Subject: Foldable cargo quadcopter with camera, 60 a year

Hello,

We equip mountain rescue teams and hut suppliers. They need to send medicine, rope and batteries across ground where no vehicle can go. We'd like you to design a foldable electric coaxial quadcopter (four arms, with two rotors on each) that has a stabilised camera in the nose. We expect to need 60 a year.

It must lift 20 kg, slung underneath on our own slings of 20 mm webbing, 3 mm thick. With that load it should hover for just under eight minutes (0.13 h). Opposite rotor axes are to be 1400 mm apart, to suit our landing pads.

Two people carry it from the car, so ready to fly and without load it may weigh 30 kg at most. Folded, it has to go into a locker of 750 x 750 mm, 700 mm high. Folding must need no tools and leave no loose parts. The folded arms must stay put when someone lays the craft on its side. Crews wear gloves and change batteries in the field, also without tools.

It lands on scree, snow and low scrub. Standing on level ground, the turning blades must clear the ground by 300 mm. It must survive a touchdown at 1 m/s with the full load.

It flies in rain and strong sun. The central electronics need protection to IP54. The pilot must be able to look ahead, 90 degrees to either side and straight down, and must be able to cut the motors from the transmitter.

Regards,
Equipment office

---

## What 46 kg in the air asks for

I budget 26 kg ready to fly, so the craft hovers at 46 kg, or 451 N: 56 N for each rotor. For gusts I want about twice that in reserve. Hover is at 3300 rpm and the limit is 4800 rpm, which gives (4800/3300)² x 56 = 119 N per rotor. I load each motor base with 175 N, nearly one and a half times as much. An arm then carries 350 N at its tip:

- at the fold, 387 mm from the rotors: 135 N m
- at the mouth of the hub's clamp, 573 mm from them: 200 N m

## Propellers and power

Opposite axes 1400 mm apart put neighbours at 990 mm. A 29 in propeller (737 mm) leaves 253 mm between discs. Ideal hover power over four discs of 0.427 m² is 451^1.5 / √(2 x 1.225 x 1.71) = 4.7 kW. With two-thirds overall efficiency that makes 7 kW.

| Rotor drive | Needed | Available |
|---|---|---|
| Torque in loaded hover | 875 W / 346 rad/s = 2.5 N m | 3 N m lasting |
| Torque at 4800 rpm | 2.53 x 2.12 = 5.4 N m | 8 N m peak |
| Voltage at 4800 rpm | 4800 / 120 = 40 V, plus losses | 51.8 V |

Twelve cells would give 44.4 V and leave only 4 V for losses and sag, so the packs have 14. The motors drive directly, without reducers. Each shaft runs in two 6901 bearings, held both ways by the bell's boss and a circlip, since the lower motors push toward their bases.

## Choices that shape the craft

| Question | Chosen | Alternative | Why it loses |
|---|---|---|---|
| Propeller | 29 in | 36 in | Less power, but torque grows with diameter: 3.1 N m in hover, over the motor's 3 |
| Fold | level, 130° | straight down | The lamps end 23 mm above the floor, where the skids' feet stand |
| Lock | threaded sleeve over both halves | hinge pin alone | Nothing keeps the arm from folding, and 135 N m over 24 mm high lugs puts at least 5.6 kN on a 5 mm pin |
| Batteries | in a box between the legs | flat on the hub | Two packs side by side cover 185 x 250 mm; turned either way, they overhang the hub's cut corners |

## Getting the arm's moment into the hub

Two 3.04 mm plates lie above and below four milled clamps, 40 mm high. At the middle of a clamp the moment is 212 N m, so each plate takes 212 / 0.043 = 4.9 kN, shared by four M4 bolts. The stub is 31.75 mm tube with a 3.175 mm wall. At the clamp's mouth it sees 200 N m / 1855 mm³ = 108 MPa, against a yield strength of about 240 MPa for 6061-T6; in hover it is 35 MPa, against about 95 MPa for fatigue. The carbon arm tube sees about 96 MPa where it leaves the knuckle.

## A hinge that six leads pass through

The pin stands 24 mm beside the arm's axis, so the 27 mm bore stays open for the leads. Folding lengthens their path by 24 x 2.27 rad = 54 mm, which a loose coil in the arm pays out.

In flight, a half tongue on the inner knuckle lies against a half neck on the outer one. The sleeve draws its cone over both, on M38 x 1.5. Eleven turns move it 16.5 mm, past the 15 mm of tongue that it covers. About 20 mm of thread is still engaged then, so nothing comes loose. An O-ring brakes the sleeve against vibration. What tongue and cone bear under the fold's 135 N m must still be worked out.

A spring clip on the stub takes the folded arm by its sleeve. On its side, a 3 kg arm pulls with 3 x 9.81 x 360 / 74 = 143 N. I estimate that the jaws let go at 200 N. The printed bracket bears that with about 6 MPa in its waist, against some 45 MPa for PA12.

A jolt above about 1.4 g would still free the arm, so a hook-and-loop strap, 20 x 620 mm, backs up each clip. Its eye keeps it choked round the stub, just inside the clip. It goes round the folded arm's tube behind the sleeve and back, so it loads the tubes and not the clip. It pulls 87 mm from the pin, where 1 g asks for 3 x 9.81 x 360 / 87 = 122 N. About 130 mm of overlap, 26 cm² at an assumed 7 N/cm², holds 182 N in each of two runs: 364 N, or 3 g. In flight the strap is wound round the stub in five turns.

## Blades that fold

At 4800 rpm a 57 g blade, centred less than 0.17 m out, pulls with at most 0.057 x 503² x 0.17 = 2.5 kN. Its 8 mm pivot therefore stands in a fork, between the hub and a clamp plate on two posts. The steel bush bears on the nylon with 2500 / (12 x 8) = 26 MPa.

## Legs, load and camera

The arm axis is 468 mm up, which leaves about 334 mm under the lower blades. Four 16 x 12 mm carbon legs splay by 20° to skids 486 mm apart. A tray clamped to them carries the packs and has four 22 x 7 mm slots for the slings, so the load goes through the legs to the lower plate and not through the shell.

The bought camera gimbal hangs under the nose on gel mounts. The flight controller has its own: four at 0.6 N/mm under 105 g give 24 Hz, below the rotors' 41 Hz in hover without load and 55 to 80 Hz with it.

## Pieces and processes at 60 a year

| Pieces | Material | Process, and what it asks |
|---|---|---|
| Hub plates | 6061-T6 | laser; flat, holes drilled in a jig |
| Root clamps, coaxial adapters, controller cases | 6061-T6 | milled; inside corners take the cutter's radius |
| Pods | 6061-T6 | own extruded profile, sawn and milled |
| Motor bases and bells | 6061-T6 | turned, milled; bearing seats in one chucking |
| Knuckles, lock sleeves | 7075-T6 | turned, milled; cone and thread in one chucking |
| Propeller hubs, clamp plates | 7075-T6 | milled |
| Hinge pins, motor shafts | stainless 420 | turned, hardened, ground |
| Arm clips | spring steel 301 | laser-cut strip, formed |
| Tray, battery box | 5052-H32 | laser, bent |
| Hub shell, tees, tray clamps, brackets | PA12 | printed from powder; no tools for so few |
| Canopy | ASA | thermoformed; 3° draft |
| Lenses (480), feet (240) | PC; EPDM | moulded; the numbers justify small tools |
| Arm tubes, legs, skids | carbon fibre | bought, ground, drilled |

Frameless motors, speed controllers, blades, packs, flight controller, radio and camera are bought.

## Wiring and water

Two 14-cell, 10 Ah packs work in parallel. Hover draws 7000 / 51.8 = 135 A, which one 180 A battery plug can carry alone. Full thrust draws about 400 A for seconds, 200 A per plug against a 300 A peak.

Each arm carries four 12 AWG wires and two signal leads. A rubber bung shuts the stub round them, and gaskets and grommets close the hub. A mesh patch lets the barometer breathe. Arms, pods and battery box stay open and drain.

## Building and mending it

Clinch nuts go into the lower plate first, then shell, leg sockets, clamps, stubs and top plate. The distribution board and its hatch follow from below, then the landing gear and the arms. Avionics and canopy come next, and propellers and packs last. Leg sockets unscrew from outside. A motor unplugs from its controller as it is lifted off. Two captive thumb screws open the battery door.

## Check against the brief

| Target | Verdict |
|---|---|
| 20 kg payload | Met on paper: 2.1 times the loaded weight at 4800 rpm; thrust to be tested |
| 0.13 h loaded hover | To be tested: 1036 Wh / 7 kW = 0.148 h to empty, so only 12 % is left; to keep back the usual fifth, the packs must grow to about 12 Ah |
| 1400 mm between axes | Met: 2 x 700 mm |
| 30 kg | Met by the budget, 26 kg; to be weighed |
| 750 x 750 x 700 mm folded | Met: about 680 x 680 x 602 mm |
| Folding without tools or loose parts | Met: the sleeves turn by hand and stay on their threads, and the straps stay on their stubs |
| Battery change with gloves, without tools | To be tested: the door's two thumb screws are captive and have 20 mm knobs, since gloves hardly grip flat 12 mm heads and loose screws get lost in snow |
| Arms stay put on the side | To be tested: the clip's 200 N against 143 N, and the strap's 3 g |
| Blades 300 mm up | Met: about 334 mm |
| Scree, snow and scrub | Open: about 275 mm clear under the tray, but 255 N / 0.019 m² = 13 kPa sinks into fresh snow, so the skids need broad runners |
| 1 m/s touchdown | To be tested: 23 J, against an estimated 34 J; the screw holes at the legs' tops and the weight's work as they bend must first be reckoned in |
| IP54 for the central electronics | To be tested |
| Strong sun | Not shown: ASA stands UV; the heat in the closed hub must be worked out |
| 20 mm slings | Met: 22 x 7 mm slots for 20 x 3 mm |
| Camera's view | Angles met: pan 90° each way, tilt 20° up to 90° down; whether the lower blades, 26 mm below the lens's axis, hide the side view must be drawn, and the camera lowered if so |
| Motors cut from the transmitter | Met: a kill switch stops all eight |
| 60 a year | Met: only canopy, lenses and feet need moulds, and the pods an extrusion die |

These four weak spots stay open; their cures have yet to be tried:

- If one motor stops under full load, its partner must lift 113 N of its 119 N. That leaves almost nothing to steer with. The flight controller's mixer must therefore be set to idle, on the opposite arm, the rotor that turns against the stopped one, so that six lift 451 / 6 = 75 N each; this takes 3.4 N m, over the motors' lasting 3, so the craft must land at once; how long they bear it must be worked out.
- The straps' 3 g is an estimate, and wet or frozen hook-and-loop may hold less. A strap left open in flight could reach the blades, so the crew checks all four before take-off; a keeper for the free end isn't in the model yet. They add one move to folding each arm.
- Only friction holds the folded blades. Foam holders for the locker have yet to be drawn, and must be tied to the craft so as not to be loose parts.
- The packs sit in an open box, so they are bought splash-proof; if rain in flight is too much for them, the box needs a cover.

Besides the table's other tests, three things must be tried before release: the straps and the battery door with gloves, wet and frozen, and the lost motor on a tether with 20 kg.

design.py (build123d, millimetres) builds the pieces and their assembly, and ends with product, the parts list, where each made piece names the folder of its shop programs. Its other words: bodies: what moves as one, the first standing still; joins: how the copies of a body hold; joints: a tree, each at 0 in the pose drawn; stops: copies that meet at the end of a range; cables: drawn only; order: each copy with the way it comes from, and how far; show: about six seconds of the product at work; limbs: a latch, tab or flap that bends as part of its piece; carries: the load of its use; yearly: how many are made in a year; spec: the ratings, loads, sizes and flows of such a product; drives: what moves each axis; tools: tool points with their payload; balances: it walks, flies, swims or balances; tolerances: datums, sizes and fits that matter, by piece. Part 1 of 4:

FILE: design.py
"""Coaxial X8 cargo multirotor: 1400 mm wheelbase, 20 kg payload, folding arms and blades, nose camera."""

import math
from functools import cache

from build123d import *


# ---- Layout. The nose points to -y. An arm's own x runs outward, and its y anticlockwise seen from above.
REACH = 700  # centre to rotor axis
ARM_Z = 468
ARM_NAMES = ("front left", "front right", "rear right", "rear left")
ARM_ANGLES = (225, 315, 45, 135)
ROTOR_ANGLES = (-57, -57, 15, 20, -50, -51, 38, 38)
ROTOR_SENSE = (1, -1, -1, 1, 1, -1, -1, 1)  # 1 turns anticlockwise seen from above
TUBE_D = 31.75  # 1 1/4 in tube
TUBE_BORE, BOND_BORE = 31.8, 32  # slit clamps on it; bonded sockets, with a glue line of 0.12
CLOCK_D, CLOCK_L = 3, 4  # a spring pin clocks each round joint between hub and rotor
LEAD_IN = 0.4
GLUE_GAP = 0.06  # off the diameter of a bonded spigot
CLEAR = {3: 3.4, 4: 4.5, 5: 5.5}  # clearance holes, ISO 273 medium
TAP_DRILL = {2.5: 2.05, 3: 2.5, 4: 3.3, 6: 5}
CROSS_HOLE = 3.2  # M3 bolts through thin tube
PILOT_D = 2.3  # for 2.9 tapping screws in nylon
CLINCH_HOLE = {3: 4.2, 4: 5.4}

# ---- Hub frame
PLATE_T = 3.04
PLATE_OUTLINE = (109, 134, 184)  # half width, half length, x + y along the cut corners
CLAMP_H, CLAMP_W, CLAMP_T, CLAMP_WAIST, CLAMP_CORNER = 20, 52, 12, 38, 6.5
CLAMP_R = (70, 121)
CLAMP_BOLT_Y, CLAMP_HOLE = 21, 4.3  # ISO 273 fine: the bolts bear the arm's moment in shear
CLAMP_RECESS = (9, 4)  # over a leg socket's nut
CLAMP_PIN_Z, PUNCH_HOLE = 18, 4  # the stub's pin is driven out through the top plate
LOWER_PLATE_Z = ARM_Z - CLAMP_H - PLATE_T
TOP_PLATE_Z = ARM_Z + CLAMP_H
DECK_Z = TOP_PLATE_Z + PLATE_T
LOWER_WINDOW_D, TOP_WINDOW_D = 94, 70
INLET_WINDOW = (128, 32)  # no metal stands over the battery leads' joints
CABLE_SLOT = (60, 28, 10)  # y, length, width
SIDE_WINDOW = (82, 26, 24)  # x, length, width
NOSE_WINDOW = (92, 34, 20)  # y, length, width
STUB_FROM, STUB_TO, STUB_WALL = 60, 300, 3.175
BUNG_R, BUNG_T, BUNG_D = 110, 8, 26.2  # shuts each stub round its six leads
LANE_Z, SIGNAL_Z = 4, 7  # the power and signal leads, over and under the arm's axis

# ---- Shell and canopy
HUB_OUTLINE = (120, 142, 193)
BELLY_OUTLINE = (78, 132, 178)
HUB_CORNER = 8
BELLY_Z, CHINE_Z, SHELL_TOP, LIP_TOP = 430, 443, 487.8, 497
SHELL_WALL, LIP_INSET = 2, 2.8
COLLAR_D, COLLAR_TO, COLLAR_BORE = 42, 147, 32.4
PANEL_HALF, PANEL_TOP, PANEL_DEPTH, PANEL_RIBS = (64, 54), 478, 0.6, (14, 28, 42)
CHIN_RIBS, CHIN_PITCH = 11, 8
SHELL_SCREWS = ((34, 112), (84, 22))
BOSS_D = 8
SOCKET_ROOM = 0.6  # round each leg socket, filled with silicone
HATCH, HATCH_OPENING, HATCH_SCREW = (73, 57), (65, 45), (45, 51)  # half sizes; under the distribution board
HATCH_T, HATCH_PAD_D = 2.28, 6
SEAL_T, SEAL_GAP = 2, 1.35  # foam under hatch and lenses, squeezed by a third
TUNNEL_HALF, TUNNEL_TO = 11, 106  # the battery leads' way out, walled up to the lower plate
BREATHER_AT, BREATHER_HOLE, BREATHER_D, BREATHER_T = (90, 0), 8, 14, 0.3  # the barometer's way to the open air, in the roof of that tunnel
BULKHEAD_X, BULKHEAD_T, BULKHEAD_HALF = 67, 5, 12.5  # their grommet slides into a groove
BATTERY_LEAD_Y, BATTERY_LEAD_D = 5.5, 7.5  # 6 AWG
GASKET_T = 3  # foam, which the canopy squeezes by 30 %
CANOPY_Z, CANOPY_TOP, CANOPY_WALL, CANOPY_DRAFT = 490, 537, 1.6, 3
SPINE_HALF, SPINE_FOOT, SPINE_DROP = 45, 53, 32  # the raised spine falls by SPINE_DROP toward nose and tail
WING_Z, WING_DROP = 526, 25
CHEEK_Z, CHEEK_ANGLE, CANOPY_KNEE = 499.5, 50, 503.5
CANOPY_SCREWS, POST_H, DIMPLE_D, DIMPLE_T, CANOPY_HOLE = ((64, 112), (103, 60)), 12, 8.5, 1.6, 4

# ---- Folding joint. x is measured from the hinge pin.
HINGE_R, PIN_Y = 313, -24
FOLD = 130
PIN_D, LUG_R, LUG_HALF, LUG_FILLET = 5, 5, 12, 8
LUG_SLOT = (2.4, 7.4)  # the inner knuckle's two slots
LUG_PLAY = 0.1
KNUCKLE_D, KNUCKLE_FROM, KNUCKLE_BORE = 36, -63, 27
COLLAR_R, COLLAR_LENGTH = 18.5, 10
KNUCKLE_SCREWS, SPOT_D, SPOT_DEPTH = (-45, -20), 7, 0.4
CONE_FROM, CONE_TO, CONE_D = 28, 43, (39.6, 38.4)  # the sleeve's seat on both halves
BEAD_AT, BEAD_W = (16, 21), 2
TONGUE_GAP = 0.2
EASE, EASE_ARC, EASE_PATH_R = 1, 110, 10  # chamfers where the leads bend over the bores' mouths
LOCK_THREAD, LOCK_PITCH, LOCK_TURNS = 38, 1.5, 11  # M38 x 1.5
THREAD_FROM, RELIEF_D, KNUCKLE_TO = 48, 35.4, 89
LOCK_RING = (35, 2)  # an O-ring in the thread's relief, squeezed by a fifth: the sleeve turns against 0.8 N m
KNUCKLE_PINS = (-32, 80)  # inner, outer
SLEEVE_D, SLEEVE_ENDS = 44, (42, 41)
SLEEVE_CONE_TO, SLEEVE_THREAD_FROM, SLEEVE_RELIEF_D = 40.5, 52, 38.6
FLUTES, FLUTE_D, FLUTE_FLOOR = 10, 15.875, 21.1
BAND_AT, BAND_GROOVE = 83, (0.8, 41.2)  # the line that sets off the sleeve's plain end: width, diameter
PIN_HEAD, PIN_TAIL, PIN_PLAY = (8, 2), 4, 0.03
PIN_GROOVE = (4, 0.8)  # DIN 6799
ARM_FROM, ARM_TUBE_FROM, ARM_WALL = 45, 46, 1.6
CLIP_R, CLIP_W, CLIP_AT, CLIP_WRAP = 234, 16, 74, 117  # the jaws take the arm by its sleeve, and let go at 200 N: 40 N of a hand at the motors
CLIP_T, CLIP_BEND, CLIP_BACK, CLIP_SPLAY = 1.9, 7.6, 24.8, 55  # spring strip; its flat back keeps the screws' heads off the sleeve
CLIP_LIP, CLIP_EAR_W, CLIP_SCREW_X, CLIP_PAD = (2, 75, 3), 9, 12.5, 10  # the lip: flat, flare in degrees, tail
JAW_OPEN = 6.3  # lets the sleeve through
ARM_STRAP_R, ARM_STRAP_TURNS = 203, 5  # wound round the stub in flight; it ties the folded arm's tube, behind the sleeve, to the stub
BRACKET_W, BRACKET_T, BRACKET_ROOT, BRACKET_WAIST, BRACKET_SCREW, BRACKET_SLIT_TO = 20, 16, 32, 16, 27, 44
RING_D, RING_BORE, RING_SLIT, EAR_W = 39, 31.85, 1.2, 11  # printed clamps on the stubs
SLACK_R, SLACK_TURNS = 11, 3  # the leads lie in a loose coil in the arm, which pays out 55 mm for the fold

# ---- Coaxial adapter. x is measured from its outer face.
ADAPTER_R, ADAPTER_T, ADAPTER_W = 657, 14, 37
POD_Z = 28  # pod axes above and below the arm
SOCKET_D, SOCKET_FROM, SOCKET_FLOOR = 36, -57, -16
CLAMP_LUG_W, CLAMP_LUG_DROP, CLAMP_SCREW_DROP, CLAMP_FILLET, SLIT = 10, 25.5, 21.5, 6, 1.2
ADAPTER_LUG_TO, ADAPTER_SCREWS, ADAPTER_PIN = -37, (-52, -43), -28
SAW_D, SAW_DROP, SAW_TO = 40, 32, -40
WAY_WALL, CHAMBER_D, UNDERCUT_D, UNDERCUT_Z = 2, 28, 25, 9.5  # the leads' closed way from the arm into both stubs
POD_STUB_L, POD_STUB_BORE, NOTCH_L, NOTCH_W = 63, 27, 12, 14

# ---- Propulsion unit. x is measured from the rotor axis, z from the arm axis toward the unit's rotor.
POD_FROM, POD_TO, POD_D = ADAPTER_R - REACH, 38, 37
POD_FLANGE_W, POD_FLANGE_T, POD_FILLET = 54, 5, 7
POD_LUG, POD_SCREWS = (-37, 25), (-28, -6, 16)
POD_PIN, POD_RIVETS = -3, (-9, 7)  # the pin on one side, two spare rivet holes on the other
MOTOR_SCREW = (19, 22.5)
SCALLOP_D = 10
POD_SLOT = (17, 21, 17)  # x, length, width
POD_DRAIN = (11.5, 4.763, 2.5)  # x, width, depth: rain leaves an inverted pod by this groove in its flange
LANE, SIGNAL_X, LAMP_LEAD_X = 4.2, 13, 22.5  # where the leads pass the slot
POWER_D, SIGNAL_D, LAMP_LEAD_D, BRAID_D = 4, 2.5, 2.5, 17  # supply and phases are 12 AWG
GROMMET_T, GROMMET_GRIP = 3, 0.3
LENS_SCREW_X, LENS_SCREW_D, LENS_SPOT, LENS_HOLE = 31, 2.5, 0.1, 2.6
CASE_Z, CASE_H, CASE_FROM, CASE_W, CASE_CORNER = 47, 16, -68, 60, 5
CASE_WALL, CASE_FLOOR, POST_D, POCKET_R = 2.5, 2, 9, 3.5
FINS, FIN_PITCH, FIN_W, FIN_DEPTH, FIN_RUN = 11, 8, 3.175, 0.8, (12, 9)
LID_T, HUMP_L, HUMP_W, HUMP_H, HUMP_WALL, HUMP_RAMP = 3, 22, 36, 7, 2, 4
PHASE_X, PHASE_YS = -26, (-6.5, 0, 6.5)  # the motor plugs into its controller as it is set down
PHASE_PLUG, PHASE_PLUG_Z, PHASE_PIN, PHASE_SLOT = (21, 8), (0.8, 5.5), (4, 8), (26, 13)
BASE_Z = CASE_Z + CASE_H + LID_T

BASE_D, BASE_T, SHOULDER_D = 68, 6.5, 34
RIB_W, RIB_H, RIB_RING_D = 8, 3.5, 31  # the base stands on four ribs: air goes in, and rain out, between them
STATOR_BORE, STATOR_D, STATOR_Z, STATOR_H, STATOR_SLOTS = 30, 73, 10, 18, 36
BOSS_TOP = 29
BEARING_BORE, BEARING_D, BEARING_W, BEARING_LAND = 12, 24, 6, 21.5  # 6901-2RS
BEARING_SEAT, BEARING_PARTING = 23.99, (15.8, 15.84)  # M7; where the two rings meet
BEARING_Z = (3.5, BOSS_TOP - BEARING_W)
VENT_R, VENT_W, VENT_ANGLES = (23, 28.5), 6.35, (-30, -10, 10, 30, 70, 90, 110, 250, 270, 290)
SPACER_BORE, SPACER_D, SPACER_COLLAR = 12.2, 15, (21.2, 2, 5)  # backs the inner rings while the shaft is pressed in; its collar centres it: diameter, from, to
MOTOR_D, BAND_BORE, BAND_Z, BAND_H = 82, 78.5, 6, 23.5
MAGNETS, MAGNET_BORE, MAGNET_Z, MAGNET_H = 42, 74, 9, 18
BELL_Z, BELL_TOP, BELL_RIM, BELL_FLAT_D = MAGNET_Z + MAGNET_H, 37, 34.5, 44
BELL_BORE, BELL_CEILING, BELL_HUB_D, BELL_HUB_Z, BELL_BOSS_D = 75, 32.7, 32, 30, 15
BELL_VENTS, BELL_VENT_Z, BELL_VENT_H, BELL_VENT_D, BELL_VENT_R = 12, 30.5, 2.2, 20, 45
SHAFT_Z, SHAFT_HEAD, SHAFT_PRESS, SHAFT_PLAY = 0.5, (16, 2.5), 0.05, 0.04  # the press, in the bell's reamed bore, keeps the rotor square when it is hot
JOURNAL_D = 12.005  # k5
CIRCLIP_GROOVE, CIRCLIP_T = (11.5, 1.1), 1  # DIN 471, 12 mm
SHIM_T = 0.5  # chosen for each motor, so that the circlip just goes in
CIRCLIP_Z = BEARING_Z[0] - SHIM_T - CIRCLIP_T

# ---- Propeller, 29 x 9.5 in
# A blade pulls with 2.5 kN at 4800 rpm. Its pivot stands in reamed holes of hub and clamp plate, in double shear: 130 MPa of bending
PIVOT_X, PIVOT_D, PIVOT_PLAY, PIVOT_L, PIVOT_HEAD = 22.5, 8, 0.03, 18, (13, 4)
PIVOT_THREAD, PIVOT_TAIL, PIVOT_NECK = 6, 8, (4.6, 1.5)
HUB_SCREW, FORK_POST_Y, FORK_POST_D = (7, 9.5), 12.5, 6.5
HUB_T, HUB_D, HUB_END_D = 12, 32, 24
WASHER_T, WASHER_D, WASHER_BORE = 1, 20, 8.2
DISC_D, DISC_T, DISC_FITTED = 16, 0.4, 0.6  # DIN 2093 C 16, 0.9 high when free
ROOT_T, ROOT_W, ROOT_L, EYE_D = 8, 20, 20, 26
BUSH_D, BUSH_BORE = 12, 8.05  # it bears on the nylon with 26 MPa at full speed
STRAP_T, STRAP_END_D, STOP_H, STOP_GAP = 4, 22, 4.5, 18
FORK_GAP = ROOT_T + 2 * WASHER_T + DISC_FITTED
PIVOT_SEAT = PIVOT_L - FORK_GAP - STRAP_T
BLADE_FOLD, BLADE_CREST, BLADE_NOSE = 90, 0.35, 0.45
# From the pivot: distance, leading edge, trailing edge, pitch angle, thickness, edge thickness, camber
BLADE_ROWS = ((ROOT_L, 10, -10, 0, ROOT_T, ROOT_T, 0), (32, 13, -12, 6, 6.4, 4, 0.3), (48, 18, -19, 13, 5, 1.8, 1), (68, 21, -30, 17, 4.2, 1, 1.8),
              (92, 22, -39, 18, 4.2, 1, 2.2), (125, 22, -35, 15, 4, 1, 2.2), (180, 20, -29, 11, 3.7, 1, 1.9), (245, 17, -23, 8, 3, 1, 1.5),
              (305, 13, -17, 7, 2.3, 1, 1), (332, 9, -14, 6, 1.8, 1, 0.7), (346, 3, -13, 6, 1.4, 1, 0.4))
HUB_Z = BASE_Z + BELL_TOP
ROTOR_Z = HUB_Z + HUB_T + WASHER_T + ROOT_T / 2
STRAP_Z = HUB_Z + HUB_T + FORK_GAP

# ---- Lamp. The lens's z points outward, its y toward the motor.
LENS_WALL, LENS_RIM = 2, 0.8
LENS_ROWS = ((0, 18.5, 21, 9), (7, 18, 18.5, 8.5), (13, 15.5, 13, 7.5), (17, 11.5, 7.5, 6), (19, 7, 4, 4.5))  # z, radius, place and radius of the peak
TAB_W, TAB_L, TAB_T = 8, 11, 2
LAMP_D, BOARD_T = 34, 1.6
LENS_SEAL_BORE, LENS_X = 32, POD_TO + SEAL_GAP

# ---- Landing gear. A leg's own z runs up its tube from the skid's axis, its x outward.
SKID_X, SKID_Z, SKID_L, LEG_Y, SPLAY = 243, 14, 490, 54, 20
LEG_D, LEG_WALL, LEG_FROM, LEG_TO = 15.95, 1.975, 9, 448  # carbon tube 16 x 12, ground: 165 N m, so the gear takes 34 J, or 1.2 m/s at 46 kg
LEG_TOP = (LOWER_PLATE_Z - SKID_Z) / math.cos(math.radians(SPLAY))
LEG_TOP_X = SKID_X - LEG_TOP * math.sin(math.radians(SPLAY))
LEG_BORE, LEG_PRINT_BORE, FITTING_D = 16, 16.2, 22
LEG_SOCKET_FROM, LEG_SOCKET_HEAD, LEG_SOCKET_SIZE, LEG_SOCKET_SCREW_Y = 409, 441, (23, 40, 4), 14.5
LEG_SOCKET_SEAT, LEG_SOCKET_COUNTERBORE, LEG_SOCKET_SPOT = 10, 7.5, 1.4  # its screws go in from below, so a socket is changed from outside
LEG_SCREWS = (417, 433)
TEE_L, TEE_H, TEE_BOLTS, TEE_EAR = 30, 45, (0, 17), (13, 40)
BOLT_BOSS_D, BOLT_BOSS_X, BOLT_NUT_X = 9, 13, 11.5  # cross bolts through the printed fittings
FOOT_D, FOOT_L, FOOT_END, FOOT_BORE, FOOT_ROUND = 28, 60, 5, 15.5, 3
TRAY_Z, TRAY_T, TRAY_SCREW_X, EAR_R = 281, 3.04, 125, 8
TRAY_CLAMP, TRAY_CLAMP_SCREWS, TRAY_CLAMP_X, TRAY_CLAMP_W = (287, 333), (294, 310, 326), 117, 18
TRAY_CLAMP_BOLT, TRAY_NUT_Z, TRAY_NUT_POCKET = 318, 9, (8.3, 6.6)  # a bolt through the leg sets the clamp's height; the tray's nut slides in from the side
TRAY_WINDOWS, TRAY_WINDOW = ((0, -62), (0, 62), (38, -62), (38, 62), (-38, -62), (-38, 62)), (24, 44)
SLING_SLOT = (100, 22, 7)  # x, length, width: the load's slings pass through the ears
STRAP_SLOT_X, STRAP_SIZE = 66, (20, 1.5)
TRAY_TAB = (16, 17, 11)  # width, height, hole

# ---- Battery box
BOX_W, BOX_L, BOX_H, BOX_T, BOX_BEND = 164, 202, 120, 1.21, 1.3
FLANGE_W, RIM_W, FLANGE_HOLE = 14, 8, 8.5
BOX_SCREW_Z, BOX_FOOT_Y = 57.5, 70
DOOR_FERRULE, DOOR_KNOB = (5.5, 9, 5), (20, 10)  # hole, collar and height, into which the loosened screw draws back; a knob for gloves
FLANGE_SPAN, RIM_HALF = (15, 111), 72
END_RIM_W = 6  # stays clear of the packs when a 10 g stop squeezes their pads by 2
SLOT_W, SLOT_PITCH, SLOT_ANGLE, SLOT_BRIDGE = 5, 14, 50, 4
END_ROWS, END_FIELD = ((63, 110, 1), (7, 52, -1)), (4, 72)  # from, to, lean
SIDE_ROWS, SIDE_FIELD = ((82, 109, 1), (46, 73, -1), (12, 37, 1)), 88
PACK, PACK_X, PAD_T = (66, 185, 125), 33.5, 5
END_PAD, END_PAD_T, END_PAD_WINDOW = (130, 6, 110), 8, (42, 62)  # width, from, to: foam holds the packs fore and aft, clear of the tray's tab
SOCKET_AT, SOCKET_SIZE, SOCKET_SCREW_Y, SOCKET_SCREW_AT = 385, (12, 22, 30), 11.5, 363
SADDLE_H = 10

# ---- Electronics and fittings
PDB_SIZE, PDB_T, PDB_HOLE, PDB_SPACER = (124, 84), 2, (50, 34), 10
PDB_Z = LOWER_PLATE_Z - PDB_SPACER - PDB_T
BATTERY_LEAD_Z = PDB_Z + PDB_T + BATTERY_LEAD_D / 2
HATCH_Z = BELLY_Z - SEAL_GAP - HATCH_T
PLUG_R, PLUG_Y, PLUG_SIZE, PLUG_PITCH = 33, 6.5, (21.6, 10.4, 28), 11  # XT90
PLUG_HOLE, FEED_Y = 6, 36  # the drive plugs' pins and the power module's plug
INLET, INLET_PAD = (50, 7), (21, 11.5)  # each battery lead is soldered flat on a plated pad
MODULE_FEED, MODULE_JACK_X, MODULE_JACK_Y = (-37.5, -4), (-21, -3, 22), -19
MODULE_SIZE, MODULE_Y, MODULE_HOLE, MODULE_SPACER = (84, 52), 95, (37, 21), 5
DECK_SIZE, DECK_T, DECK_HOLE, DECK_WINDOW = (82, 82), 1.52, 34, (46, 46)
DAMPER_D, DAMPER_H, DAMPER_WAIST, DAMPER_STUD, DAMPER_TAP = 8, 10, 6, 6, 4.5  # four give 24 Hz under 105 g; the rotors turn at 55 to 80 Hz
CONTROLLER_SIZE, SIGNAL_PLUG, SIGNAL_PLUG_Y = (56, 78, 17), (4, 7, 5), (6, 15)
RADIO_SIZE, RADIO_Y = (54, 40, 13), -88
ANTENNA_AT, ANTENNA_L, ANTENNA_LEAN = (-10, 477), 108, 5
CAMERA_Y, CAMERA_Z, CAMERA_DAMPERS, CAMERA_PLATE = -125, 374, ((19, -109), (19, -127)), (48, 42)
CAMERA_TOP = BELLY_Z - DECK_T - DAMPER_H
PAN_Y, PAN_Z, ROLL_Y, CAMERA_HEAD_Y, CAMERA_CABLE_Y = -132, -14, -114, -136, -92  # in every pose 3 clear of the box, for the dampers to sway
GIMBAL_MOTOR_D, GIMBAL_SHAFT_D, GIMBAL_GAP = 22, 6, 0.2
MAST_FOOT_W = 12
MAST_R, MAST_D, MAST_WALL, MAST_FROM, MAST_TO, MAST_SOCKET = 168, 9.525, 1.2, 20, 83, 38  # heights over the arm axis
PUCK_D, PUCK_Z, PUCK_H = 46, 79, 13
GPS_HOLE = (30, 8)  # beside the collar

LOW = (Align.CENTER, Align.CENTER, Align.MIN)
HIGH = (Align.CENTER, Align.CENTER, Align.MAX)
X, Y, Z = Vector(1, 0, 0), Vector(0, 1, 0), Vector(0, 0, 1)


# ---------------------------------------------------------------- Features that many pieces share
def corners(x, y):
    return [(-x, -y), (x, -y), (x, y), (-x, y)]


def polar(r, angle):
    return (r * math.cos(math.radians(angle)), r * math.sin(math.radians(angle)))


def rod(at, along, d, length, mode=Mode.ADD):
    with Locations(Plane(at, z_dir=along)):
        Cylinder(d / 2, length, align=LOW, mode=mode)


def hole(at, along, d, depth, lead_in=0):
    rod(at, along, d, depth, Mode.SUBTRACT)
    if lead_in:
        with Locations(Plane(at, z_dir=along)):
            Cone(d / 2 + lead_in, d / 2, lead_in, align=LOW, mode=Mode.SUBTRACT)


def block(xs, ys, zs, mode=Mode.ADD):
    with Locations((min(xs), min(ys), min(zs))):
        Box(abs(xs[1] - xs[0]), abs(ys[1] - ys[0]), abs(zs[1] - zs[0]), align=Align.MIN, mode=mode)


def outline(points, plane=Plane.XY, radius=0):
    with BuildSketch(plane) as sketch:
        Polygon(*points, align=None)
        if radius:
            fillet(sketch.vertices(), radius)
    return sketch.sketch


def octagon(size, z=0, inset=0, radius=HUB_CORNER):
    x, y, both = size[0] - inset, size[1] - inset, size[2] - inset * math.sqrt(2)
    half = [(x, x - both), (x, both - x), (both - y, y), (y - both, y)]
    return outline(half + [(-a, -b) for a, b in half], Plane.XY.offset(z), max(radius - inset, 1))


def lobes(big, small, distance, ends=(1, -1), plane=Plane.XY):
    """A circle with a smaller one on each end of x, joined by tangents."""
    angle = math.degrees(math.acos((big - small) / distance))
    (ax, ay), (bx, by) = polar(big, angle), polar(small, angle)
    with BuildSketch(plane) as sketch:
        Circle(big)
        for end in ends:
            Polygon((0, 0), (end * ax, -ay), (end * (distance + bx), -by), (end * (distance + bx), by), (end * ax, ay), align=None)
            with Locations((end * distance, 0)):
                Circle(small)
    return sketch.sketch


def lugged(d, lug_w, drop, radius, plane):
    """A barrel with a lug toward its -y, blended by the cutter's radius."""
    with BuildSketch(plane) as sketch:
        Circle(d / 2)
        Rectangle(lug_w, drop, align=(Align.CENTER, Align.MAX))
        fillet([v for v in sketch.vertices() if abs(abs(v.X) - lug_w / 2) < 0.01 and -drop + 0.01 < v.Y < 0], radius)
    return sketch.sketch


def across(x):
    """The plane square to an arm at x: its own x is the arm's y, its y is up."""
    return Plane((x, 0, 0), x_dir=Y, z_dir=X)


def tube(d, wall, start, end, along):
    rod(along * start, along, d, end - start)
    hole(along * start, along, d - 2 * wall, end - start)


def clamp_screw_holes(xs):
    for x in xs:
        hole((x, -CLAMP_LUG_W / 2, -CLAMP_SCREW_DROP), -Y, SPOT_D, 15)
        hole((x, 0, -CLAMP_SCREW_DROP), -Y, CLEAR[3], CLAMP_LUG_W)
        hole((x, 0, -CLAMP_SCREW_DROP), Y, 3, CLAMP_LUG_W)


# ---------------------------------------------------------------- Hub
CLAMP_BOLTS = [tuple(Vector(r, side * CLAMP_BOLT_Y).rotate(Axis.Z, angle))[:2] for angle in ARM_ANGLES for r in CLAMP_R for side in (-1, 1)]
SHELL_SCREW_PLACES = [place for screw in SHELL_SCREWS for place in corners(*screw)]
LEG_SOCKET_SCREWS = [(x, y + side * LEG_SOCKET_SCREW_Y) for x, y in corners(LEG_TOP_X, LEG_Y) for side in (-1, 1)]
MODULE_SCREWS = [(x, MODULE_Y + y) for x, y in corners(*MODULE_HOLE)]
LOWER_PLATE_TAPS = corners(*PDB_HOLE)
CLAMP_MID, CLAMP_PITCH = sum(CLAMP_R) / 2, CLAMP_R[1] - CLAMP_R[0]
CLAMP_L = CLAMP_PITCH + CLAMP_T
CLAMP_PINS = [polar(CLAMP_MID, angle) for angle in ARM_ANGLES]
UNDER_CLAMP = Vector(LEG_TOP_X, LEG_Y + LEG_SOCKET_SCREW_Y).rotate(Axis.Z, -45)
CLAMP_RECESSES = [(UNDER_CLAMP.X - CLAMP_MID, side * UNDER_CLAMP.Y) for side in (-1, 1)]
BUNG_HOLES = ((corners(LANE, LANE_Z), POWER_D), (((0, SIGNAL_Z), (0, -SIGNAL_Z)), SIGNAL_D))
HATCH_SCREWS = corners(*HATCH_SCREW)
CANOPY_POSTS = [place for screw in CANOPY_SCREWS for place in corners(*screw)]
TOP_PLATE_TAPS = corners(DECK_HOLE, DECK_HOLE) + MODULE_SCREWS + CANOPY_POSTS


def plate_blank(window_d, side_windows=False):
    with BuildSketch() as blank:
        add(octagon(PLATE_OUTLINE))
        Circle(window_d / 2, mode=Mode.SUBTRACT)
        with Locations((0, CABLE_SLOT[0]), (0, -CABLE_SLOT[0])):
            SlotOverall(*CABLE_SLOT[1:], mode=Mode.SUBTRACT)
        if side_windows:
            with Locations((SIDE_WINDOW[0], 0), (-SIDE_WINDOW[0], 0)):
                RectangleRounded(*SIDE_WINDOW[1:], 6, mode=Mode.SUBTRACT)
        else:
            RectangleRounded(*INLET_WINDOW, 6, mode=Mode.SUBTRACT)
        with Locations((0, NOSE_WINDOW[0]), (0, -NOSE_WINDOW[0])):
            RectangleRounded(*NOSE_WINDOW[1:], 6, mode=Mode.SUBTRACT)
    return blank.sketch


def make_lower_plate():
    with BuildPart() as plate:
        extrude(plate_blank(LOWER_WINDOW_D), PLATE_T)
        for places, d in ((CLAMP_BOLTS + LEG_SOCKET_SCREWS, CLINCH_HOLE[4]), (SHELL_SCREW_PLACES, CLEAR[3]), (LOWER_PLATE_TAPS, 3), ([BREATHER_AT], BREATHER_HOLE)):
            with Locations(*places):
                Hole(d / 2)
    return plate.part


def make_top_plate():
    with BuildPart() as plate:
        extrude(plate_blank(TOP_WINDOW_D, side_windows=True), PLATE_T)
        for places, d in ((CLAMP_BOLTS, CLAMP_HOLE), (CLAMP_PINS, PUNCH_HOLE), (TOP_PLATE_TAPS, 3)):
            with Locations(*places):
                Hole(d / 2)
    return plate.part


def make_root_clamp():
    """One block from plate to plate: its unslit side is the web that takes the arm's moment into them."""
    with BuildPart() as clamp:
        with BuildSketch():
            Rectangle(CLAMP_L, CLAMP_W)
            with Locations((0, CLAMP_WAIST / 2 + 10), (0, -CLAMP_WAIST / 2 - 10)):
                RectangleRounded(CLAMP_PITCH - CLAMP_T, 20, CLAMP_CORNER, mode=Mode.SUBTRACT)
            with Locations(*corners(CLAMP_PITCH / 2, CLAMP_BOLT_Y)):
                Circle(CLAMP_HOLE / 2, mode=Mode.SUBTRACT)
        extrude(amount=CLAMP_H, both=True)
        hole(X * (CLAMP_L / 2), -X, TUBE_BORE, CLAMP_L, LEAD_IN)
        for x, y in CLAMP_RECESSES:
            hole((x, y, -CLAMP_H), Z, *CLAMP_RECESS)
        hole((0, 0, 0), Z, CLOCK_D, CLAMP_H)
        block((-CLAMP_L, CLAMP_L), (0, CLAMP_W), (-SLIT / 2, SLIT / 2), Mode.SUBTRACT)
    return clamp.part


def make_arm_stub():
    with BuildPart() as stub:
        tube(TUBE_D, STUB_WALL, 0, STUB_TO - STUB_FROM, X)
        for x in KNUCKLE_SCREWS:
            hole((HINGE_R + x - STUB_FROM, -TUBE_D, 0), Y, 3, 2 * TUBE_D)
        for r in (CLAMP_MID, HINGE_R + KNUCKLE_PINS[0]):
            hole((r - STUB_FROM, 0, 0), Z, CLOCK_D, TUBE_D)
    return stub.part


def make_stub_bung():
    with BuildPart() as bung:
        with BuildSketch():
            Circle(BUNG_D / 2)
            for places, d in BUNG_HOLES:
                with Locations(*places):
                    Circle(d / 2, mode=Mode.SUBTRACT)
        extrude(amount=BUNG_T)
    return bung.part


def socket_head(room=0):
    """A leg socket's head: round toward the clamp bolts' nuts, and square where its own screws' counterbores come out."""
    length, width, corner = LEG_SOCKET_SIZE
    with BuildSketch() as head:
        Rectangle(length + 2 * room, width + 2 * room)
        fillet(head.vertices().group_by(Axis.X)[-1], length / 2 + room)
        fillet(head.vertices().group_by(Axis.X)[0], corner + room)
    return head.sketch


def make_hub_shell():
    """The front half."""
    half_w, half_l, _ = HUB_OUTLINE
    face_r = HUB_OUTLINE[2] / math.sqrt(2)
    inner_lip, tunnel_end = LIP_INSET + SHELL_WALL, TUNNEL_TO + SHELL_WALL
    in_belly = lambda x: BELLY_Z + 0.5 + max(0, x - BELLY_OUTLINE[0]) * (CHINE_Z - BELLY_Z) / (half_w - BELLY_OUTLINE[0])
    with BuildPart() as shell:
        loft([octagon(BELLY_OUTLINE, BELLY_Z), octagon(HUB_OUTLINE, CHINE_Z), octagon(HUB_OUTLINE, SHELL_TOP)], ruled=True)
        for k in range(CHIN_RIBS):
            x = (k - (CHIN_RIBS - 1) / 2) * CHIN_PITCH
            block((x - 1.5, x + 1.5), (-half_l + 1.5, -BELLY_OUTLINE[1] + 1), (BELLY_Z + 2, CHINE_Z))
        for angle in ARM_ANGLES[:2]:
            way = Vector(*polar(1, angle))
            with Locations(Plane(way * (face_r - 1) + Z * ARM_Z, z_dir=way)):
                Cone(COLLAR_D / 2 - 0.1, COLLAR_D / 2 - 1.5, COLLAR_TO - face_r + 1, align=LOW)
        extrude(octagon(HUB_OUTLINE, SHELL_TOP), LIP_TOP - SHELL_TOP, mode=Mode.SUBTRACT)
        extrude(octagon(HUB_OUTLINE, SHELL_TOP, LIP_INSET), LIP_TOP - SHELL_TOP)
        loft([octagon(BELLY_OUTLINE, BELLY_Z + SHELL_WALL, 1), octagon(HUB_OUTLINE, CHINE_Z + 1.5, SHELL_WALL), octagon(HUB_OUTLINE, SHELL_TOP - 5, SHELL_WALL),
              octagon(HUB_OUTLINE, SHELL_TOP - 2, inner_lip), octagon(HUB_OUTLINE, LIP_TOP, inner_lip)], ruled=True, mode=Mode.SUBTRACT)
        block((-200, 200), (0, 200), (BELLY_Z, LIP_TOP), Mode.SUBTRACT)
        for angle in ARM_ANGLES[:2]:
            way = Vector(*polar(1, angle))
            hole(way * (face_r - 10) + Z * ARM_Z, way, COLLAR_BORE, 30)
        for side in (-1, 1):
            wall = Plane((side * half_w, 0, 0), x_dir=Y, z_dir=X)
            extrude(outline([(1, CHINE_Z + 2), (-PANEL_HALF[0], CHINE_Z + 2), (-PANEL_HALF[1], PANEL_TOP - 4), (4 - PANEL_HALF[1], PANEL_TOP), (-18, PANEL_TOP), (-18, PANEL_TOP - 7), (1, PANEL_TOP - 7)], wall),
                    PANEL_DEPTH, both=True, mode=Mode.SUBTRACT)
            for y in PANEL_RIBS:
                block((side * (half_w - 1), side * half_w), (-y - 1, -y + 1), (CHINE_Z + 2, PANEL_TOP))
            for x, y in SHELL_SCREWS:
                foot = in_belly(x + BOSS_D / 2)
                rod((side * x, -y, foot), Z, BOSS_D, LOWER_PLATE_Z - foot)
                hole((side * x, -y, LOWER_PLATE_Z), -Z, PILOT_D, 9)
            for x, y in CAMERA_DAMPERS:
                rod((side * x, y, BELLY_Z + 1), Z, BOSS_D + 1, 6)
                hole((side * x, y, BELLY_Z), Z, 4, 7)
            x, y = HATCH_SCREW
            rod((side * x, -y, BELLY_Z + 1), Z, BOSS_D, 8)
            rod((side * x, -y, BELLY_Z), -Z, HATCH_PAD_D, SEAL_GAP)
            hole((side * x, -y, BELLY_Z - SEAL_GAP), Z, PILOT_D, 8.5)
            tunnel = [(x, in_belly(x)) for x in (HATCH_OPENING[0], BELLY_OUTLINE[0], tunnel_end)] + [(tunnel_end, LOWER_PLATE_Z), (HATCH_OPENING[0], LOWER_PLATE_Z)]
            extrude(outline([(side * x, z) for x, z in tunnel], Plane.XZ), BULKHEAD_HALF + SHELL_WALL, -Y)
            block((side * (BULKHEAD_X - 0.1), side * (BULKHEAD_X + BULKHEAD_T + 0.1)), (-BULKHEAD_HALF, 0), (BELLY_Z, LOWER_PLATE_Z), Mode.SUBTRACT)
            with BuildSketch(Plane(Pos(side * SKID_X, -LEG_Y, SKID_Z) * Rot(0, -side * SPLAY, 0)).offset(LEG_SOCKET_HEAD - 5)):
                add(socket_head(SOCKET_ROOM), rotation=90 - 90 * side)
            extrude(amount=18, mode=Mode.SUBTRACT)
        with BuildSketch(Plane.XY.offset(BELLY_Z)):
            add(outline(corners(*HATCH_OPENING), radius=4))
            Rectangle(2 * TUNNEL_TO, 2 * TUNNEL_HALF)
            with Locations((0, CAMERA_CABLE_Y)):
                Circle(3)
        extrude(amount=LOWER_PLATE_Z - BELLY_Z, mode=Mode.SUBTRACT)
        hole((-half_w, *ANTENNA_AT), X, 6.3, 6)
        arm = Plane((0, 0, ARM_Z), x_dir=(*polar(1, ARM_ANGLES[0]), 0), z_dir=Z)
        hole(arm.from_local_coords((face_r + 1, *GPS_HOLE)), -arm.x_dir, 4, 6)
    return shell.part


def make_belly_hatch():
    with BuildPart() as hatch:
        extrude(outline(corners(*HATCH), radius=8), HATCH_T)
        with Locations(*HATCH_SCREWS):
            Hole(CLEAR[3] / 2)
    return hatch.part


def make_hatch_seal():
    with BuildPart() as seal:
        extrude(outline(corners(*HATCH), radius=8), SEAL_T)
        extrude(outline(corners(*HATCH_OPENING), radius=4), SEAL_T, mode=Mode.SUBTRACT)
        with Locations(*HATCH_SCREWS):
            Hole(HATCH_PAD_D / 2 + 0.2)
    return seal.part


def make_breather():
    with BuildPart() as patch:
        rod((0, 0, 0), Z, BREATHER_D, BREATHER_T)
    return patch.part


def make_battery_grommet():
    """Drawn flat: its y is the height over the belly."""
    with BuildPart() as grommet:
        with BuildSketch():
            RectangleRounded(2 * BULKHEAD_HALF + 2 * GROMMET_GRIP, LOWER_PLATE_Z - BELLY_Z + GROMMET_GRIP, 0.5, align=(Align.CENTER, Align.MIN))
            with Locations(*[(side * BATTERY_LEAD_Y, BATTERY_LEAD_Z - BELLY_Z) for side in (-1, 1)]):
                Circle(BATTERY_LEAD_D / 2, mode=Mode.SUBTRACT)
        extrude(amount=BULKHEAD_T)
    return grommet.part


def make_canopy_gasket():
    with BuildPart() as gasket:
        extrude(octagon(HUB_OUTLINE), GASKET_T)
        extrude(octagon(HUB_OUTLINE, 0, LIP_INSET), GASKET_T, mode=Mode.SUBTRACT)
    return gasket.part


def crown_section(y, inset):
    """The canopy's top across the hub at y: the raised spine between two falling wings."""
    fall = (y / HUB_OUTLINE[1]) ** 2
    sink = inset * (1 + 0.1 * fall)
    top, wing = CANOPY_TOP - SPINE_DROP * fall - sink - CANOPY_Z, WING_Z - WING_DROP * fall - sink - CANOPY_Z
    half, foot = SPINE_HALF - inset / 4, SPINE_FOOT - inset / 4
    with BuildSketch(Plane.XZ.offset(-y)) as section:
        with BuildLine():
            ThreePointArc((-half, top - 2.5 + fall), (0, top), (half, top - 2.5 + fall))
            for side in (-1, 1):
                Line((side * half, top - 2.5 + fall), (side * foot, wing))
                ThreePointArc((side * foot, wing), (side * 100, wing - 11), (side * 130, wing - 24))
            Polyline((-130, wing - 24), (-130, -60), (130, -60), (130, wing - 24))
        make_face()
        fillet([v for v in section.vertices() if abs(v.X) < 60], 4)
    return section.sketch


@cache
def canopy_body(inset=0, below=0):
    knee, lean = CANOPY_KNEE - CANOPY_Z - 0.33 * inset, math.tan(math.radians(CANOPY_DRAFT))
    cheek_x, cheek_z, run = HUB_OUTLINE[0] - inset / math.sin(math.radians(CHEEK_ANGLE)), CHEEK_Z - CANOPY_Z, 50 / math.tan(math.radians(CHEEK_ANGLE))
    floor = DECK_Z + POST_H + (0 if inset else DIMPLE_T) - CANOPY_Z
    with BuildPart() as body:
        loft([octagon(HUB_OUTLINE, z, inset + by, HUB_CORNER + by) for z, by in ((-below, -below * lean), (knee, knee * lean), (knee + 50, knee * lean + run))], ruled=True)
        loft([crown_section(y, inset) for y in (-150, 0, 150)], mode=Mode.INTERSECT)
        cheeks = [(cheek_x + run, cheek_z - 50), (cheek_x - run, cheek_z + 50)]
        extrude(outline(cheeks + [(-x, z) for x, z in cheeks[::-1]], Plane.XZ), 150, both=True, mode=Mode.INTERSECT)
        with Locations(*[(x, y, floor) for x, y in CANOPY_POSTS]):  # a dimple for each screw
            Cone(DIMPLE_D / 2 + 0.8 * inset, DIMPLE_D / 2 + 0.8 * inset + 3, 15, align=LOW, mode=Mode.SUBTRACT)
        if not inset:
            fillet([e for e in body.edges(Select.LAST) if e.bounding_box().min.Z > floor + 0.5 and min(math.dist(tuple(e @ 0.5)[:2], at) for at in CANOPY_POSTS) < DIMPLE_D], CANOPY_WALL)
    return body.part


def make_canopy():
    outside, inside = canopy_body(), canopy_body(CANOPY_WALL, 1)
    with BuildPart() as canopy:
        add(outside)
        add(inside, mode=Mode.SUBTRACT)
        for x, y in CANOPY_POSTS:
            hole((x, y, 0), Z, CANOPY_HOLE, 30)
    return canopy.part


# ---------------------------------------------------------------- Folding arm
def hinge_collar(way):
    """The collar and lug block of a knuckle that lies toward way along x."""
    plane = Plane((way * COLLAR_LENGTH, 0, 0), x_dir=Z * way, z_dir=X * -way)
    extrude(lugged(2 * COLLAR_R, 2 * LUG_HALF, LUG_R - PIN_Y, LUG_FILLET, plane), COLLAR_LENGTH - (LUG_PLAY if way > 0 else 0))
    block((way * COLLAR_LENGTH, 0), (PIN_Y + LUG_R, PIN_Y - LUG_R), (-LUG_HALF, LUG_HALF))
    rod((0, PIN_Y, -LUG_HALF), Z, 2 * LUG_R, 2 * LUG_HALF)


def tongue_profile(start):
    """Radius along the split part of the joint: a neck with two beads, then the sleeve's cone."""
    neck, bead = COLLAR_R, CONE_D[0] / 2
    beads = [point for x in BEAD_AT for point in ((x - (bead - neck), neck), (x, bead), (x + BEAD_W, bead), (x + BEAD_W, neck))]
    return [(start, neck), *beads, (CONE_FROM - 2 - (bead - neck), neck), (CONE_FROM - 2, bead), (CONE_FROM, bead), (CONE_TO, CONE_D[1] / 2)]


def make_inner_knuckle():
    floor = STUB_TO - HINGE_R
    with BuildPart() as knuckle:
        revolve(outline([(KNUCKLE_FROM, BOND_BORE / 2 + LEAD_IN), (KNUCKLE_FROM, KNUCKLE_D / 2 - 0.8), (KNUCKLE_FROM + 3, KNUCKLE_D / 2), (-COLLAR_LENGTH, KNUCKLE_D / 2), *tongue_profile(-COLLAR_LENGTH),
                         (CONE_TO, KNUCKLE_BORE / 2), (floor, KNUCKLE_BORE / 2), (floor, BOND_BORE / 2), (KNUCKLE_FROM + LEAD_IN, BOND_BORE / 2)]), Axis.X)
        block((0, CONE_TO), (-30, 0), (-30, 30), Mode.SUBTRACT)
        hinge_collar(-1)
        hole((floor, 0, 0), X, KNUCKLE_BORE, -floor)
        mouth, ends = KNUCKLE_BORE / 2 + EASE, [180 + side * EASE_ARC / 2 for side in (-1, 1)]
        cutter = mouth - EASE_PATH_R
        revolve(outline([(0, mouth), (-cutter, EASE_PATH_R), (0, EASE_PATH_R)], Plane.XY.rotated((ends[0], 0, 0))), Axis.X, EASE_ARC, mode=Mode.SUBTRACT)
        with Locations(*[Plane((0, *polar(EASE_PATH_R, angle)), z_dir=-X) for angle in ends]):
            Cone(cutter - 0.02, 0, cutter - 0.02, align=LOW, mode=Mode.SUBTRACT)
        hole((KNUCKLE_PINS[0], 0, 0), Z, CLOCK_D, KNUCKLE_D)
        for side in (-1, 1):
            block((-20, 20), (-COLLAR_R, -40), [side * z for z in LUG_SLOT], Mode.SUBTRACT)
            for x in KNUCKLE_SCREWS:
                hole((x, side * KNUCKLE_D / 2, 0), Y * -side, SPOT_D, SPOT_DEPTH)
                hole((x, 0, 0), Y * side, CLEAR[3], KNUCKLE_D / 2)
        hole((0, PIN_Y, LUG_HALF), -Z, PIN_D, 2 * LUG_HALF, LEAD_IN)
    return knuckle.part


def make_outer_knuckle():
    ring = CONE_TO + TONGUE_GAP
    with BuildPart() as knuckle:
        revolve(outline([(LUG_PLAY, KNUCKLE_BORE / 2), *tongue_profile(LUG_PLAY), (ARM_FROM, CONE_D[1] / 2), (ARM_FROM, RELIEF_D / 2), (THREAD_FROM, RELIEF_D / 2), (THREAD_FROM, LOCK_THREAD / 2),
                         (KNUCKLE_TO - 1, LOCK_THREAD / 2), (KNUCKLE_TO, LOCK_THREAD / 2 - 1), (KNUCKLE_TO, BOND_BORE / 2 + LEAD_IN), (KNUCKLE_TO - LEAD_IN, BOND_BORE / 2),
                         (ARM_TUBE_FROM, BOND_BORE / 2), (ARM_TUBE_FROM, KNUCKLE_BORE / 2)]), Axis.X)
        hinge_collar(1)
        hole((LUG_PLAY, 0, 0), X, KNUCKLE_BORE, ARM_FROM, EASE)
        hole((KNUCKLE_PINS[1], 0, 0), -Y, CLOCK_D, LOCK_THREAD)
        block((0, ring), (0, 30), (-30, 30), Mode.SUBTRACT)
        block((-20, COLLAR_LENGTH), (-COLLAR_R, -40), (-LUG_SLOT[0] - LUG_PLAY, LUG_SLOT[0] + LUG_PLAY), Mode.SUBTRACT)
        for side in (-1, 1):
            block((-20, COLLAR_LENGTH), (-COLLAR_R, -40), (side * (LUG_SLOT[1] - LUG_PLAY), side * 20), Mode.SUBTRACT)
        hole((0, PIN_Y, LUG_SLOT[1] - LUG_PLAY), -Z, PIN_D, 2 * LUG_HALF, LEAD_IN)
    return knuckle.part


def make_hinge_pin():
    r, groove, root = (PIN_D - PIN_PLAY) / 2, -2 * LUG_HALF - 0.1, PIN_GROOVE[0] / 2
    end = -2 * LUG_HALF - PIN_TAIL
    with BuildPart() as pin:
        revolve(outline([(0, PIN_HEAD[1]), (PIN_HEAD[0] / 2 - 0.4, PIN_HEAD[1]), (PIN_HEAD[0] / 2, PIN_HEAD[1] - 0.4), (PIN_HEAD[0] / 2, 0), (r, 0), (r, groove), (root, groove),
                         (root, groove - PIN_GROOVE[1]), (r, groove - PIN_GROOVE[1]), (r, end + 0.5), (r - 0.5, end), (0, end)], Plane.XZ), Axis.Z)
    return pin.part


def sleeve_barrel():
    return Edge.make_three_point_arc((CONE_FROM, SLEEVE_ENDS[0] / 2), ((CONE_FROM + KNUCKLE_TO) / 2 - 2, SLEEVE_D / 2), (KNUCKLE_TO, SLEEVE_ENDS[1] / 2))


def make_lock_sleeve():
    with BuildPart() as sleeve:
        with BuildSketch():
            with BuildLine():
                add(sleeve_barrel())
                Polyline((KNUCKLE_TO, SLEEVE_ENDS[1] / 2), (KNUCKLE_TO, LOCK_THREAD / 2), (SLEEVE_THREAD_FROM, LOCK_THREAD / 2), (SLEEVE_THREAD_FROM, SLEEVE_RELIEF_D / 2),
                         (SLEEVE_CONE_TO, SLEEVE_RELIEF_D / 2), (CONE_FROM, CONE_D[0] / 2), (CONE_FROM, SLEEVE_ENDS[0] / 2))
            make_face()
        revolve(axis=Axis.X)
        with BuildSketch(across(CONE_FROM)):
            with PolarLocations(FLUTE_FLOOR + FLUTE_D / 2, FLUTES, 180 / FLUTES):
                Circle(FLUTE_D / 2)
        extrude(amount=BAND_AT - CONE_FROM, mode=Mode.SUBTRACT)
        width, floor = BAND_GROOVE
        revolve(outline([(BAND_AT, floor / 2), (BAND_AT + width, floor / 2), (BAND_AT + width, SLEEVE_D), (BAND_AT, SLEEVE_D)]), Axis.X, mode=Mode.SUBTRACT)
    return sleeve.part


def make_lock_ring():
    bore, cord = LOCK_RING
    with BuildPart() as ring:
        Torus((bore + cord) / 2, cord / 2)
    return ring.part


def make_arm_tube():
    """Drawn from the hinge pin."""
    tip = ADAPTER_R - HINGE_R
    with BuildPart() as arm:
        tube(TUBE_D, ARM_WALL, ARM_TUBE_FROM, tip + SOCKET_FLOOR, X)
        for x in (KNUCKLE_PINS[1], tip + ADAPTER_PIN):
            hole((x, 0, 0), -Y, CLOCK_D, TUBE_D)
    return arm.part


CLIP_SEAT = Pos(HINGE_R - CLIP_R, PIN_Y) * Rot(0, 0, -FOLD) * Pos(CLIP_AT, -PIN_Y)  # the folded sleeve, seen from the bracket's ring: x along the arm, y the way it leaves
BRACKET_END = (CLIP_SEAT * Pos(0, -CLIP_BACK - CLIP_T - CLIP_PAD / 2)).position
BRACKET_WAY = BRACKET_END.normalized()


def split_ring(way, slit_to, screw):
    """Bores a ring for the stub, slits it level toward way, and drills for the upright screw that draws it shut."""
    hole(X * -BRACKET_W * 2, X, RING_BORE, 4 * BRACKET_W)
    with Locations(Plane((0, 0, 0), x_dir=way, z_dir=Z)):
        Box(slit_to, 40, RING_SLIT, align=(Align.MIN, Align.CENTER, Align.CENTER), mode=Mode.SUBTRACT)
    hole(way * screw + Z * 3, Z, 6.2, 20)
    hole(way * screw, Z, CLEAR[3], 3)
    hole(way * screw, -Z, PILOT_D, 20)

def make_clip_bracket():
    length, pad = BRACKET_END.length, Plane(CLIP_SEAT * Plane.XZ.offset(CLIP_BACK + CLIP_T).location)
    upper = [(8, BRACKET_ROOT / 2), (20, BRACKET_ROOT / 2), (BRACKET_SLIT_TO + 4, BRACKET_WAIST / 2), (length - 10, BRACKET_WAIST / 2), (length, CLIP_PAD / 2 - 0.5)]
    with BuildPart() as bracket:
        rod(X * (-BRACKET_W / 2), X, RING_D, BRACKET_W)
        extrude(outline(upper + [(a, -z) for a, z in upper[::-1]], Plane((0, 0, 0), x_dir=BRACKET_WAY, z_dir=BRACKET_WAY.cross(Z))), BRACKET_T / 2, both=True)
        with BuildSketch(pad):
            SlotCenterToCenter(2 * CLIP_SCREW_X, CLIP_PAD)
        extrude(amount=CLIP_PAD)
        for side in (-1, 1):
            hole(pad.from_local_coords((side * CLIP_SCREW_X, 0)), pad.z_dir, PILOT_D, CLIP_PAD - 1)
        split_ring(BRACKET_WAY, BRACKET_SLIT_TO, BRACKET_SCREW)
    return bracket.part


def jaw_run():
    """One jaw from the middle of the clip's back: each flat's length, and the inside radius and angle of the bend after it."""
    r, splay = SLEEVE_D / 2, math.radians(CLIP_SPLAY)
    corner = CLIP_BEND * math.tan(splay / 2)
    back, leg = (r - CLIP_BACK * math.cos(splay)) / math.sin(splay), (CLIP_BACK - r * math.cos(splay)) / math.sin(splay)
    return [(back - corner, CLIP_BEND, CLIP_SPLAY), (leg - corner, r, CLIP_WRAP - CLIP_SPLAY), (CLIP_LIP[0], CLIP_BEND, -CLIP_LIP[1]), (CLIP_LIP[2], 0, 0)]


JAW_ROOT_Z = jaw_run()[0][0]


def make_arm_clip():
    """Drawn about the sleeve that it holds."""
    with BuildPart() as clip:
        with BuildSketch(across(0)):
            with BuildLine():
                for side in (-1, 1):
                    at, heading = Vector(-CLIP_BACK - CLIP_T / 2, 0), Y * side
                    for flat, radius, angle in jaw_run():
                        at = Line(at, at + heading * flat) @ 1
                        if angle:
                            arc = JernArc(at, heading, radius + CLIP_T / 2, -side * angle)
                            at, heading = arc @ 1, arc % 1
            trace(line_width=CLIP_T)
        extrude(amount=CLIP_W / 2, both=True)
        with BuildSketch(Plane.XZ.offset(CLIP_BACK)):
            SlotCenterToCenter(2 * CLIP_SCREW_X, CLIP_EAR_W)
            with Locations((CLIP_SCREW_X, 0), (-CLIP_SCREW_X, 0)):
                Circle(CROSS_HOLE / 2, mode=Mode.SUBTRACT)
        extrude(amount=CLIP_T)
    return clip.part


def socket_outline(plane):
    return lugged(SOCKET_D, CLAMP_LUG_W, CLAMP_LUG_DROP, CLAMP_FILLET, plane)


def make_coaxial_adapter():
    with BuildPart() as adapter:
        with BuildSketch(across(-ADAPTER_T)):
            SlotCenterToCenter(2 * POD_Z, ADAPTER_W, rotation=90)
        extrude(amount=ADAPTER_T)
        extrude(socket_outline(across(SOCKET_FROM)), -SOCKET_FROM - ADAPTER_T)
        block((ADAPTER_LUG_TO, -ADAPTER_T), (-20, 20), (-SOCKET_D / 2 + 0.2, -30), Mode.SUBTRACT)
        hole(X * SOCKET_FROM, X, TUBE_BORE, SOCKET_FLOOR - SOCKET_FROM, LEAD_IN)
        hole((ADAPTER_PIN, 0, 0), -Y, CLOCK_D, SOCKET_D)
        for side in (-1, 1):
            rod(Z * (side * POD_Z), X, TUBE_D, POD_STUB_L - LEAD_IN)
            with Locations(across(POD_STUB_L - LEAD_IN).location * Pos(0, side * POD_Z)):
                Cone(TUBE_D / 2, TUBE_D / 2 - LEAD_IN, LEAD_IN, align=LOW)
            hole((POD_STUB_L, 0, side * POD_Z), -X, POD_STUB_BORE, POD_STUB_L + ADAPTER_T - WAY_WALL)
            block((POD_STUB_L - NOTCH_L, POD_STUB_L), (-NOTCH_W / 2, NOTCH_W / 2), (side * POD_Z, side * (POD_Z + TUBE_D)), Mode.SUBTRACT)
            hole((POD_PIN - POD_FROM, 0, side * POD_Z), Y * -side, CLOCK_D, TUBE_D)
        hole(X * SOCKET_FLOOR, X, CHAMBER_D, -SOCKET_FLOOR - WAY_WALL)
        with BuildSketch(across(-WAY_WALL)):
            SlotCenterToCenter(2 * UNDERCUT_Z, UNDERCUT_D, rotation=90)
        extrude(amount=2 * WAY_WALL - ADAPTER_T, mode=Mode.SUBTRACT)
        with BuildSketch(Plane.XZ):  # the slitting saw's run
            SlotCenterPoint((SOCKET_FROM, -SAW_DROP), (SAW_TO, -SAW_DROP), SAW_D)
        extrude(amount=SLIT / 2, both=True, mode=Mode.SUBTRACT)
        clamp_screw_holes(ADAPTER_SCREWS)
    return adapter.part


# ---------------------------------------------------------------- Propulsion unit
def pod_section(plane=Plane.XY, bore=TUBE_BORE):
    """The pod's extruded profile about its bore: barrel, flange and lug."""
    top = CASE_Z - POD_Z
    with BuildSketch(plane) as section:
        add(lugged(POD_D, CLAMP_LUG_W, CLAMP_LUG_DROP, CLAMP_FILLET, Plane.XY))
        with Locations((0, top)):
            Rectangle(POD_FLANGE_W, POD_FLANGE_T, align=(Align.CENTER, Align.MAX))
            Rectangle(POD_FLANGE_W, 5, align=(Align.CENTER, Align.MIN), mode=Mode.SUBTRACT)
        Rectangle(POD_D, top, align=(Align.CENTER, Align.MIN))
        fillet([v for v in section.vertices() if abs(abs(v.X) - POD_D / 2) < 0.01 and v.Y > 1], POD_FILLET)
        Circle(bore / 2, mode=Mode.SUBTRACT)
    return section.sketch


def make_pod():
    top = CASE_Z - POD_Z
    with BuildPart() as pod:
        extrude(pod_section(across(POD_FROM)), POD_TO - POD_FROM)
        hole(X * POD_FROM, X, TUBE_BORE, 1, LEAD_IN)
        block((POD_FROM, POD_TO), (-SLIT / 2, SLIT / 2), (0, -30), Mode.SUBTRACT)
        for span in ((POD_FROM, POD_LUG[0]), (POD_LUG[1], POD_TO)):
            block(span, (-20, 20), (-POD_D / 2 + 0.3, -30), Mode.SUBTRACT)
        with BuildSketch(Plane.XY.offset(top - POD_FLANGE_T)):
            with Locations(*corners(MOTOR_SCREW[0], MOTOR_SCREW[1] + 5)):
                SlotCenterToCenter(10, SCALLOP_D, rotation=90)
        extrude(amount=-40, mode=Mode.SUBTRACT)
        for x, y in corners(*MOTOR_SCREW):
            hole((x, y, top), -Z, CLEAR[4], POD_FLANGE_T)
        with BuildSketch():
            with Locations((POD_SLOT[0], 0)):
                SlotOverall(*POD_SLOT[1:])
        extrude(amount=top, mode=Mode.SUBTRACT)
        x, width, depth = POD_DRAIN
        block((x - width / 2, x + width / 2), (0, -POD_FLANGE_W / 2), (top - depth, top), Mode.SUBTRACT)
        clamp_screw_holes(POD_SCREWS)
        for x, way in ((POD_PIN, -Y), *[(x, Y) for x in POD_RIVETS]):
            hole((x, 0, 0), way, CLOCK_D, POD_D)
        for side in (-1, 1):
            hole((LENS_SCREW_X, side * (POD_D / 2 - LENS_SPOT), 0), Y * side, SPOT_D, 3)
            hole((LENS_SCREW_X, 0, 0), Y * side, LENS_SCREW_D, POD_D / 2)
    return pod.part


CASE_MID, CASE_L = (CASE_FROM + POD_TO) / 2, POD_TO - CASE_FROM
HUMP_X = CASE_FROM + HUMP_L / 2 + 1
CAPACITOR_X = HUMP_X - HUMP_RAMP / 2


def case_outline(z=0):
    with BuildSketch(Plane.XY.offset(z)) as sketch:
        with Locations((CASE_MID, 0)):
            RectangleRounded(CASE_L, CASE_W, CASE_CORNER)
    return sketch.sketch


def fin_grooves():
    """Both ends of each slanted cooling groove, as x and z on the case's side."""
    starts = [CASE_MID + (k - (FINS - 1) / 2) * FIN_PITCH for k in range(FINS)]
    return [((x - FIN_RUN[0] / 2, (CASE_H - FIN_RUN[1]) / 2), (x + FIN_RUN[0] / 2, (CASE_H + FIN_RUN[1]) / 2)) for x in starts]


def make_esc_case():
    inner = CASE_W / 2 - CASE_WALL
    with BuildPart() as case:
        extrude(case_outline(), CASE_H)
        with BuildSketch(Plane.XY.offset(CASE_FLOOR)) as room:
            with Locations((CASE_MID, 0)):
                Rectangle(CASE_L - 2 * CASE_WALL, 2 * inner)
            with Locations(*corners(MOTOR_SCREW[0], MOTOR_SCREW[1] + 5)):
                SlotCenterToCenter(10, POST_D, rotation=90, mode=Mode.SUBTRACT)
            fillet([v for v in room.vertices() if abs(abs(v.Y) - inner) < 0.01], POCKET_R)
        extrude(amount=CASE_H, mode=Mode.SUBTRACT)
        for x, y in corners(*MOTOR_SCREW):
            hole((x, y, 0), Z, CLEAR[4], CASE_H)
        with BuildSketch():
            with Locations((POD_SLOT[0], 0)):
                SlotOverall(*POD_SLOT[1:])
        extrude(amount=CASE_FLOOR, mode=Mode.SUBTRACT)
        with BuildSketch(Plane.XZ.offset(CASE_W / 2), Plane.XZ.offset(-CASE_W / 2)):
            for a, b in fin_grooves():
                SlotCenterPoint((Vector(a) + Vector(b)) / 2, b, FIN_W)
        extrude(amount=FIN_DEPTH, both=True, mode=Mode.SUBTRACT)
    return case.part
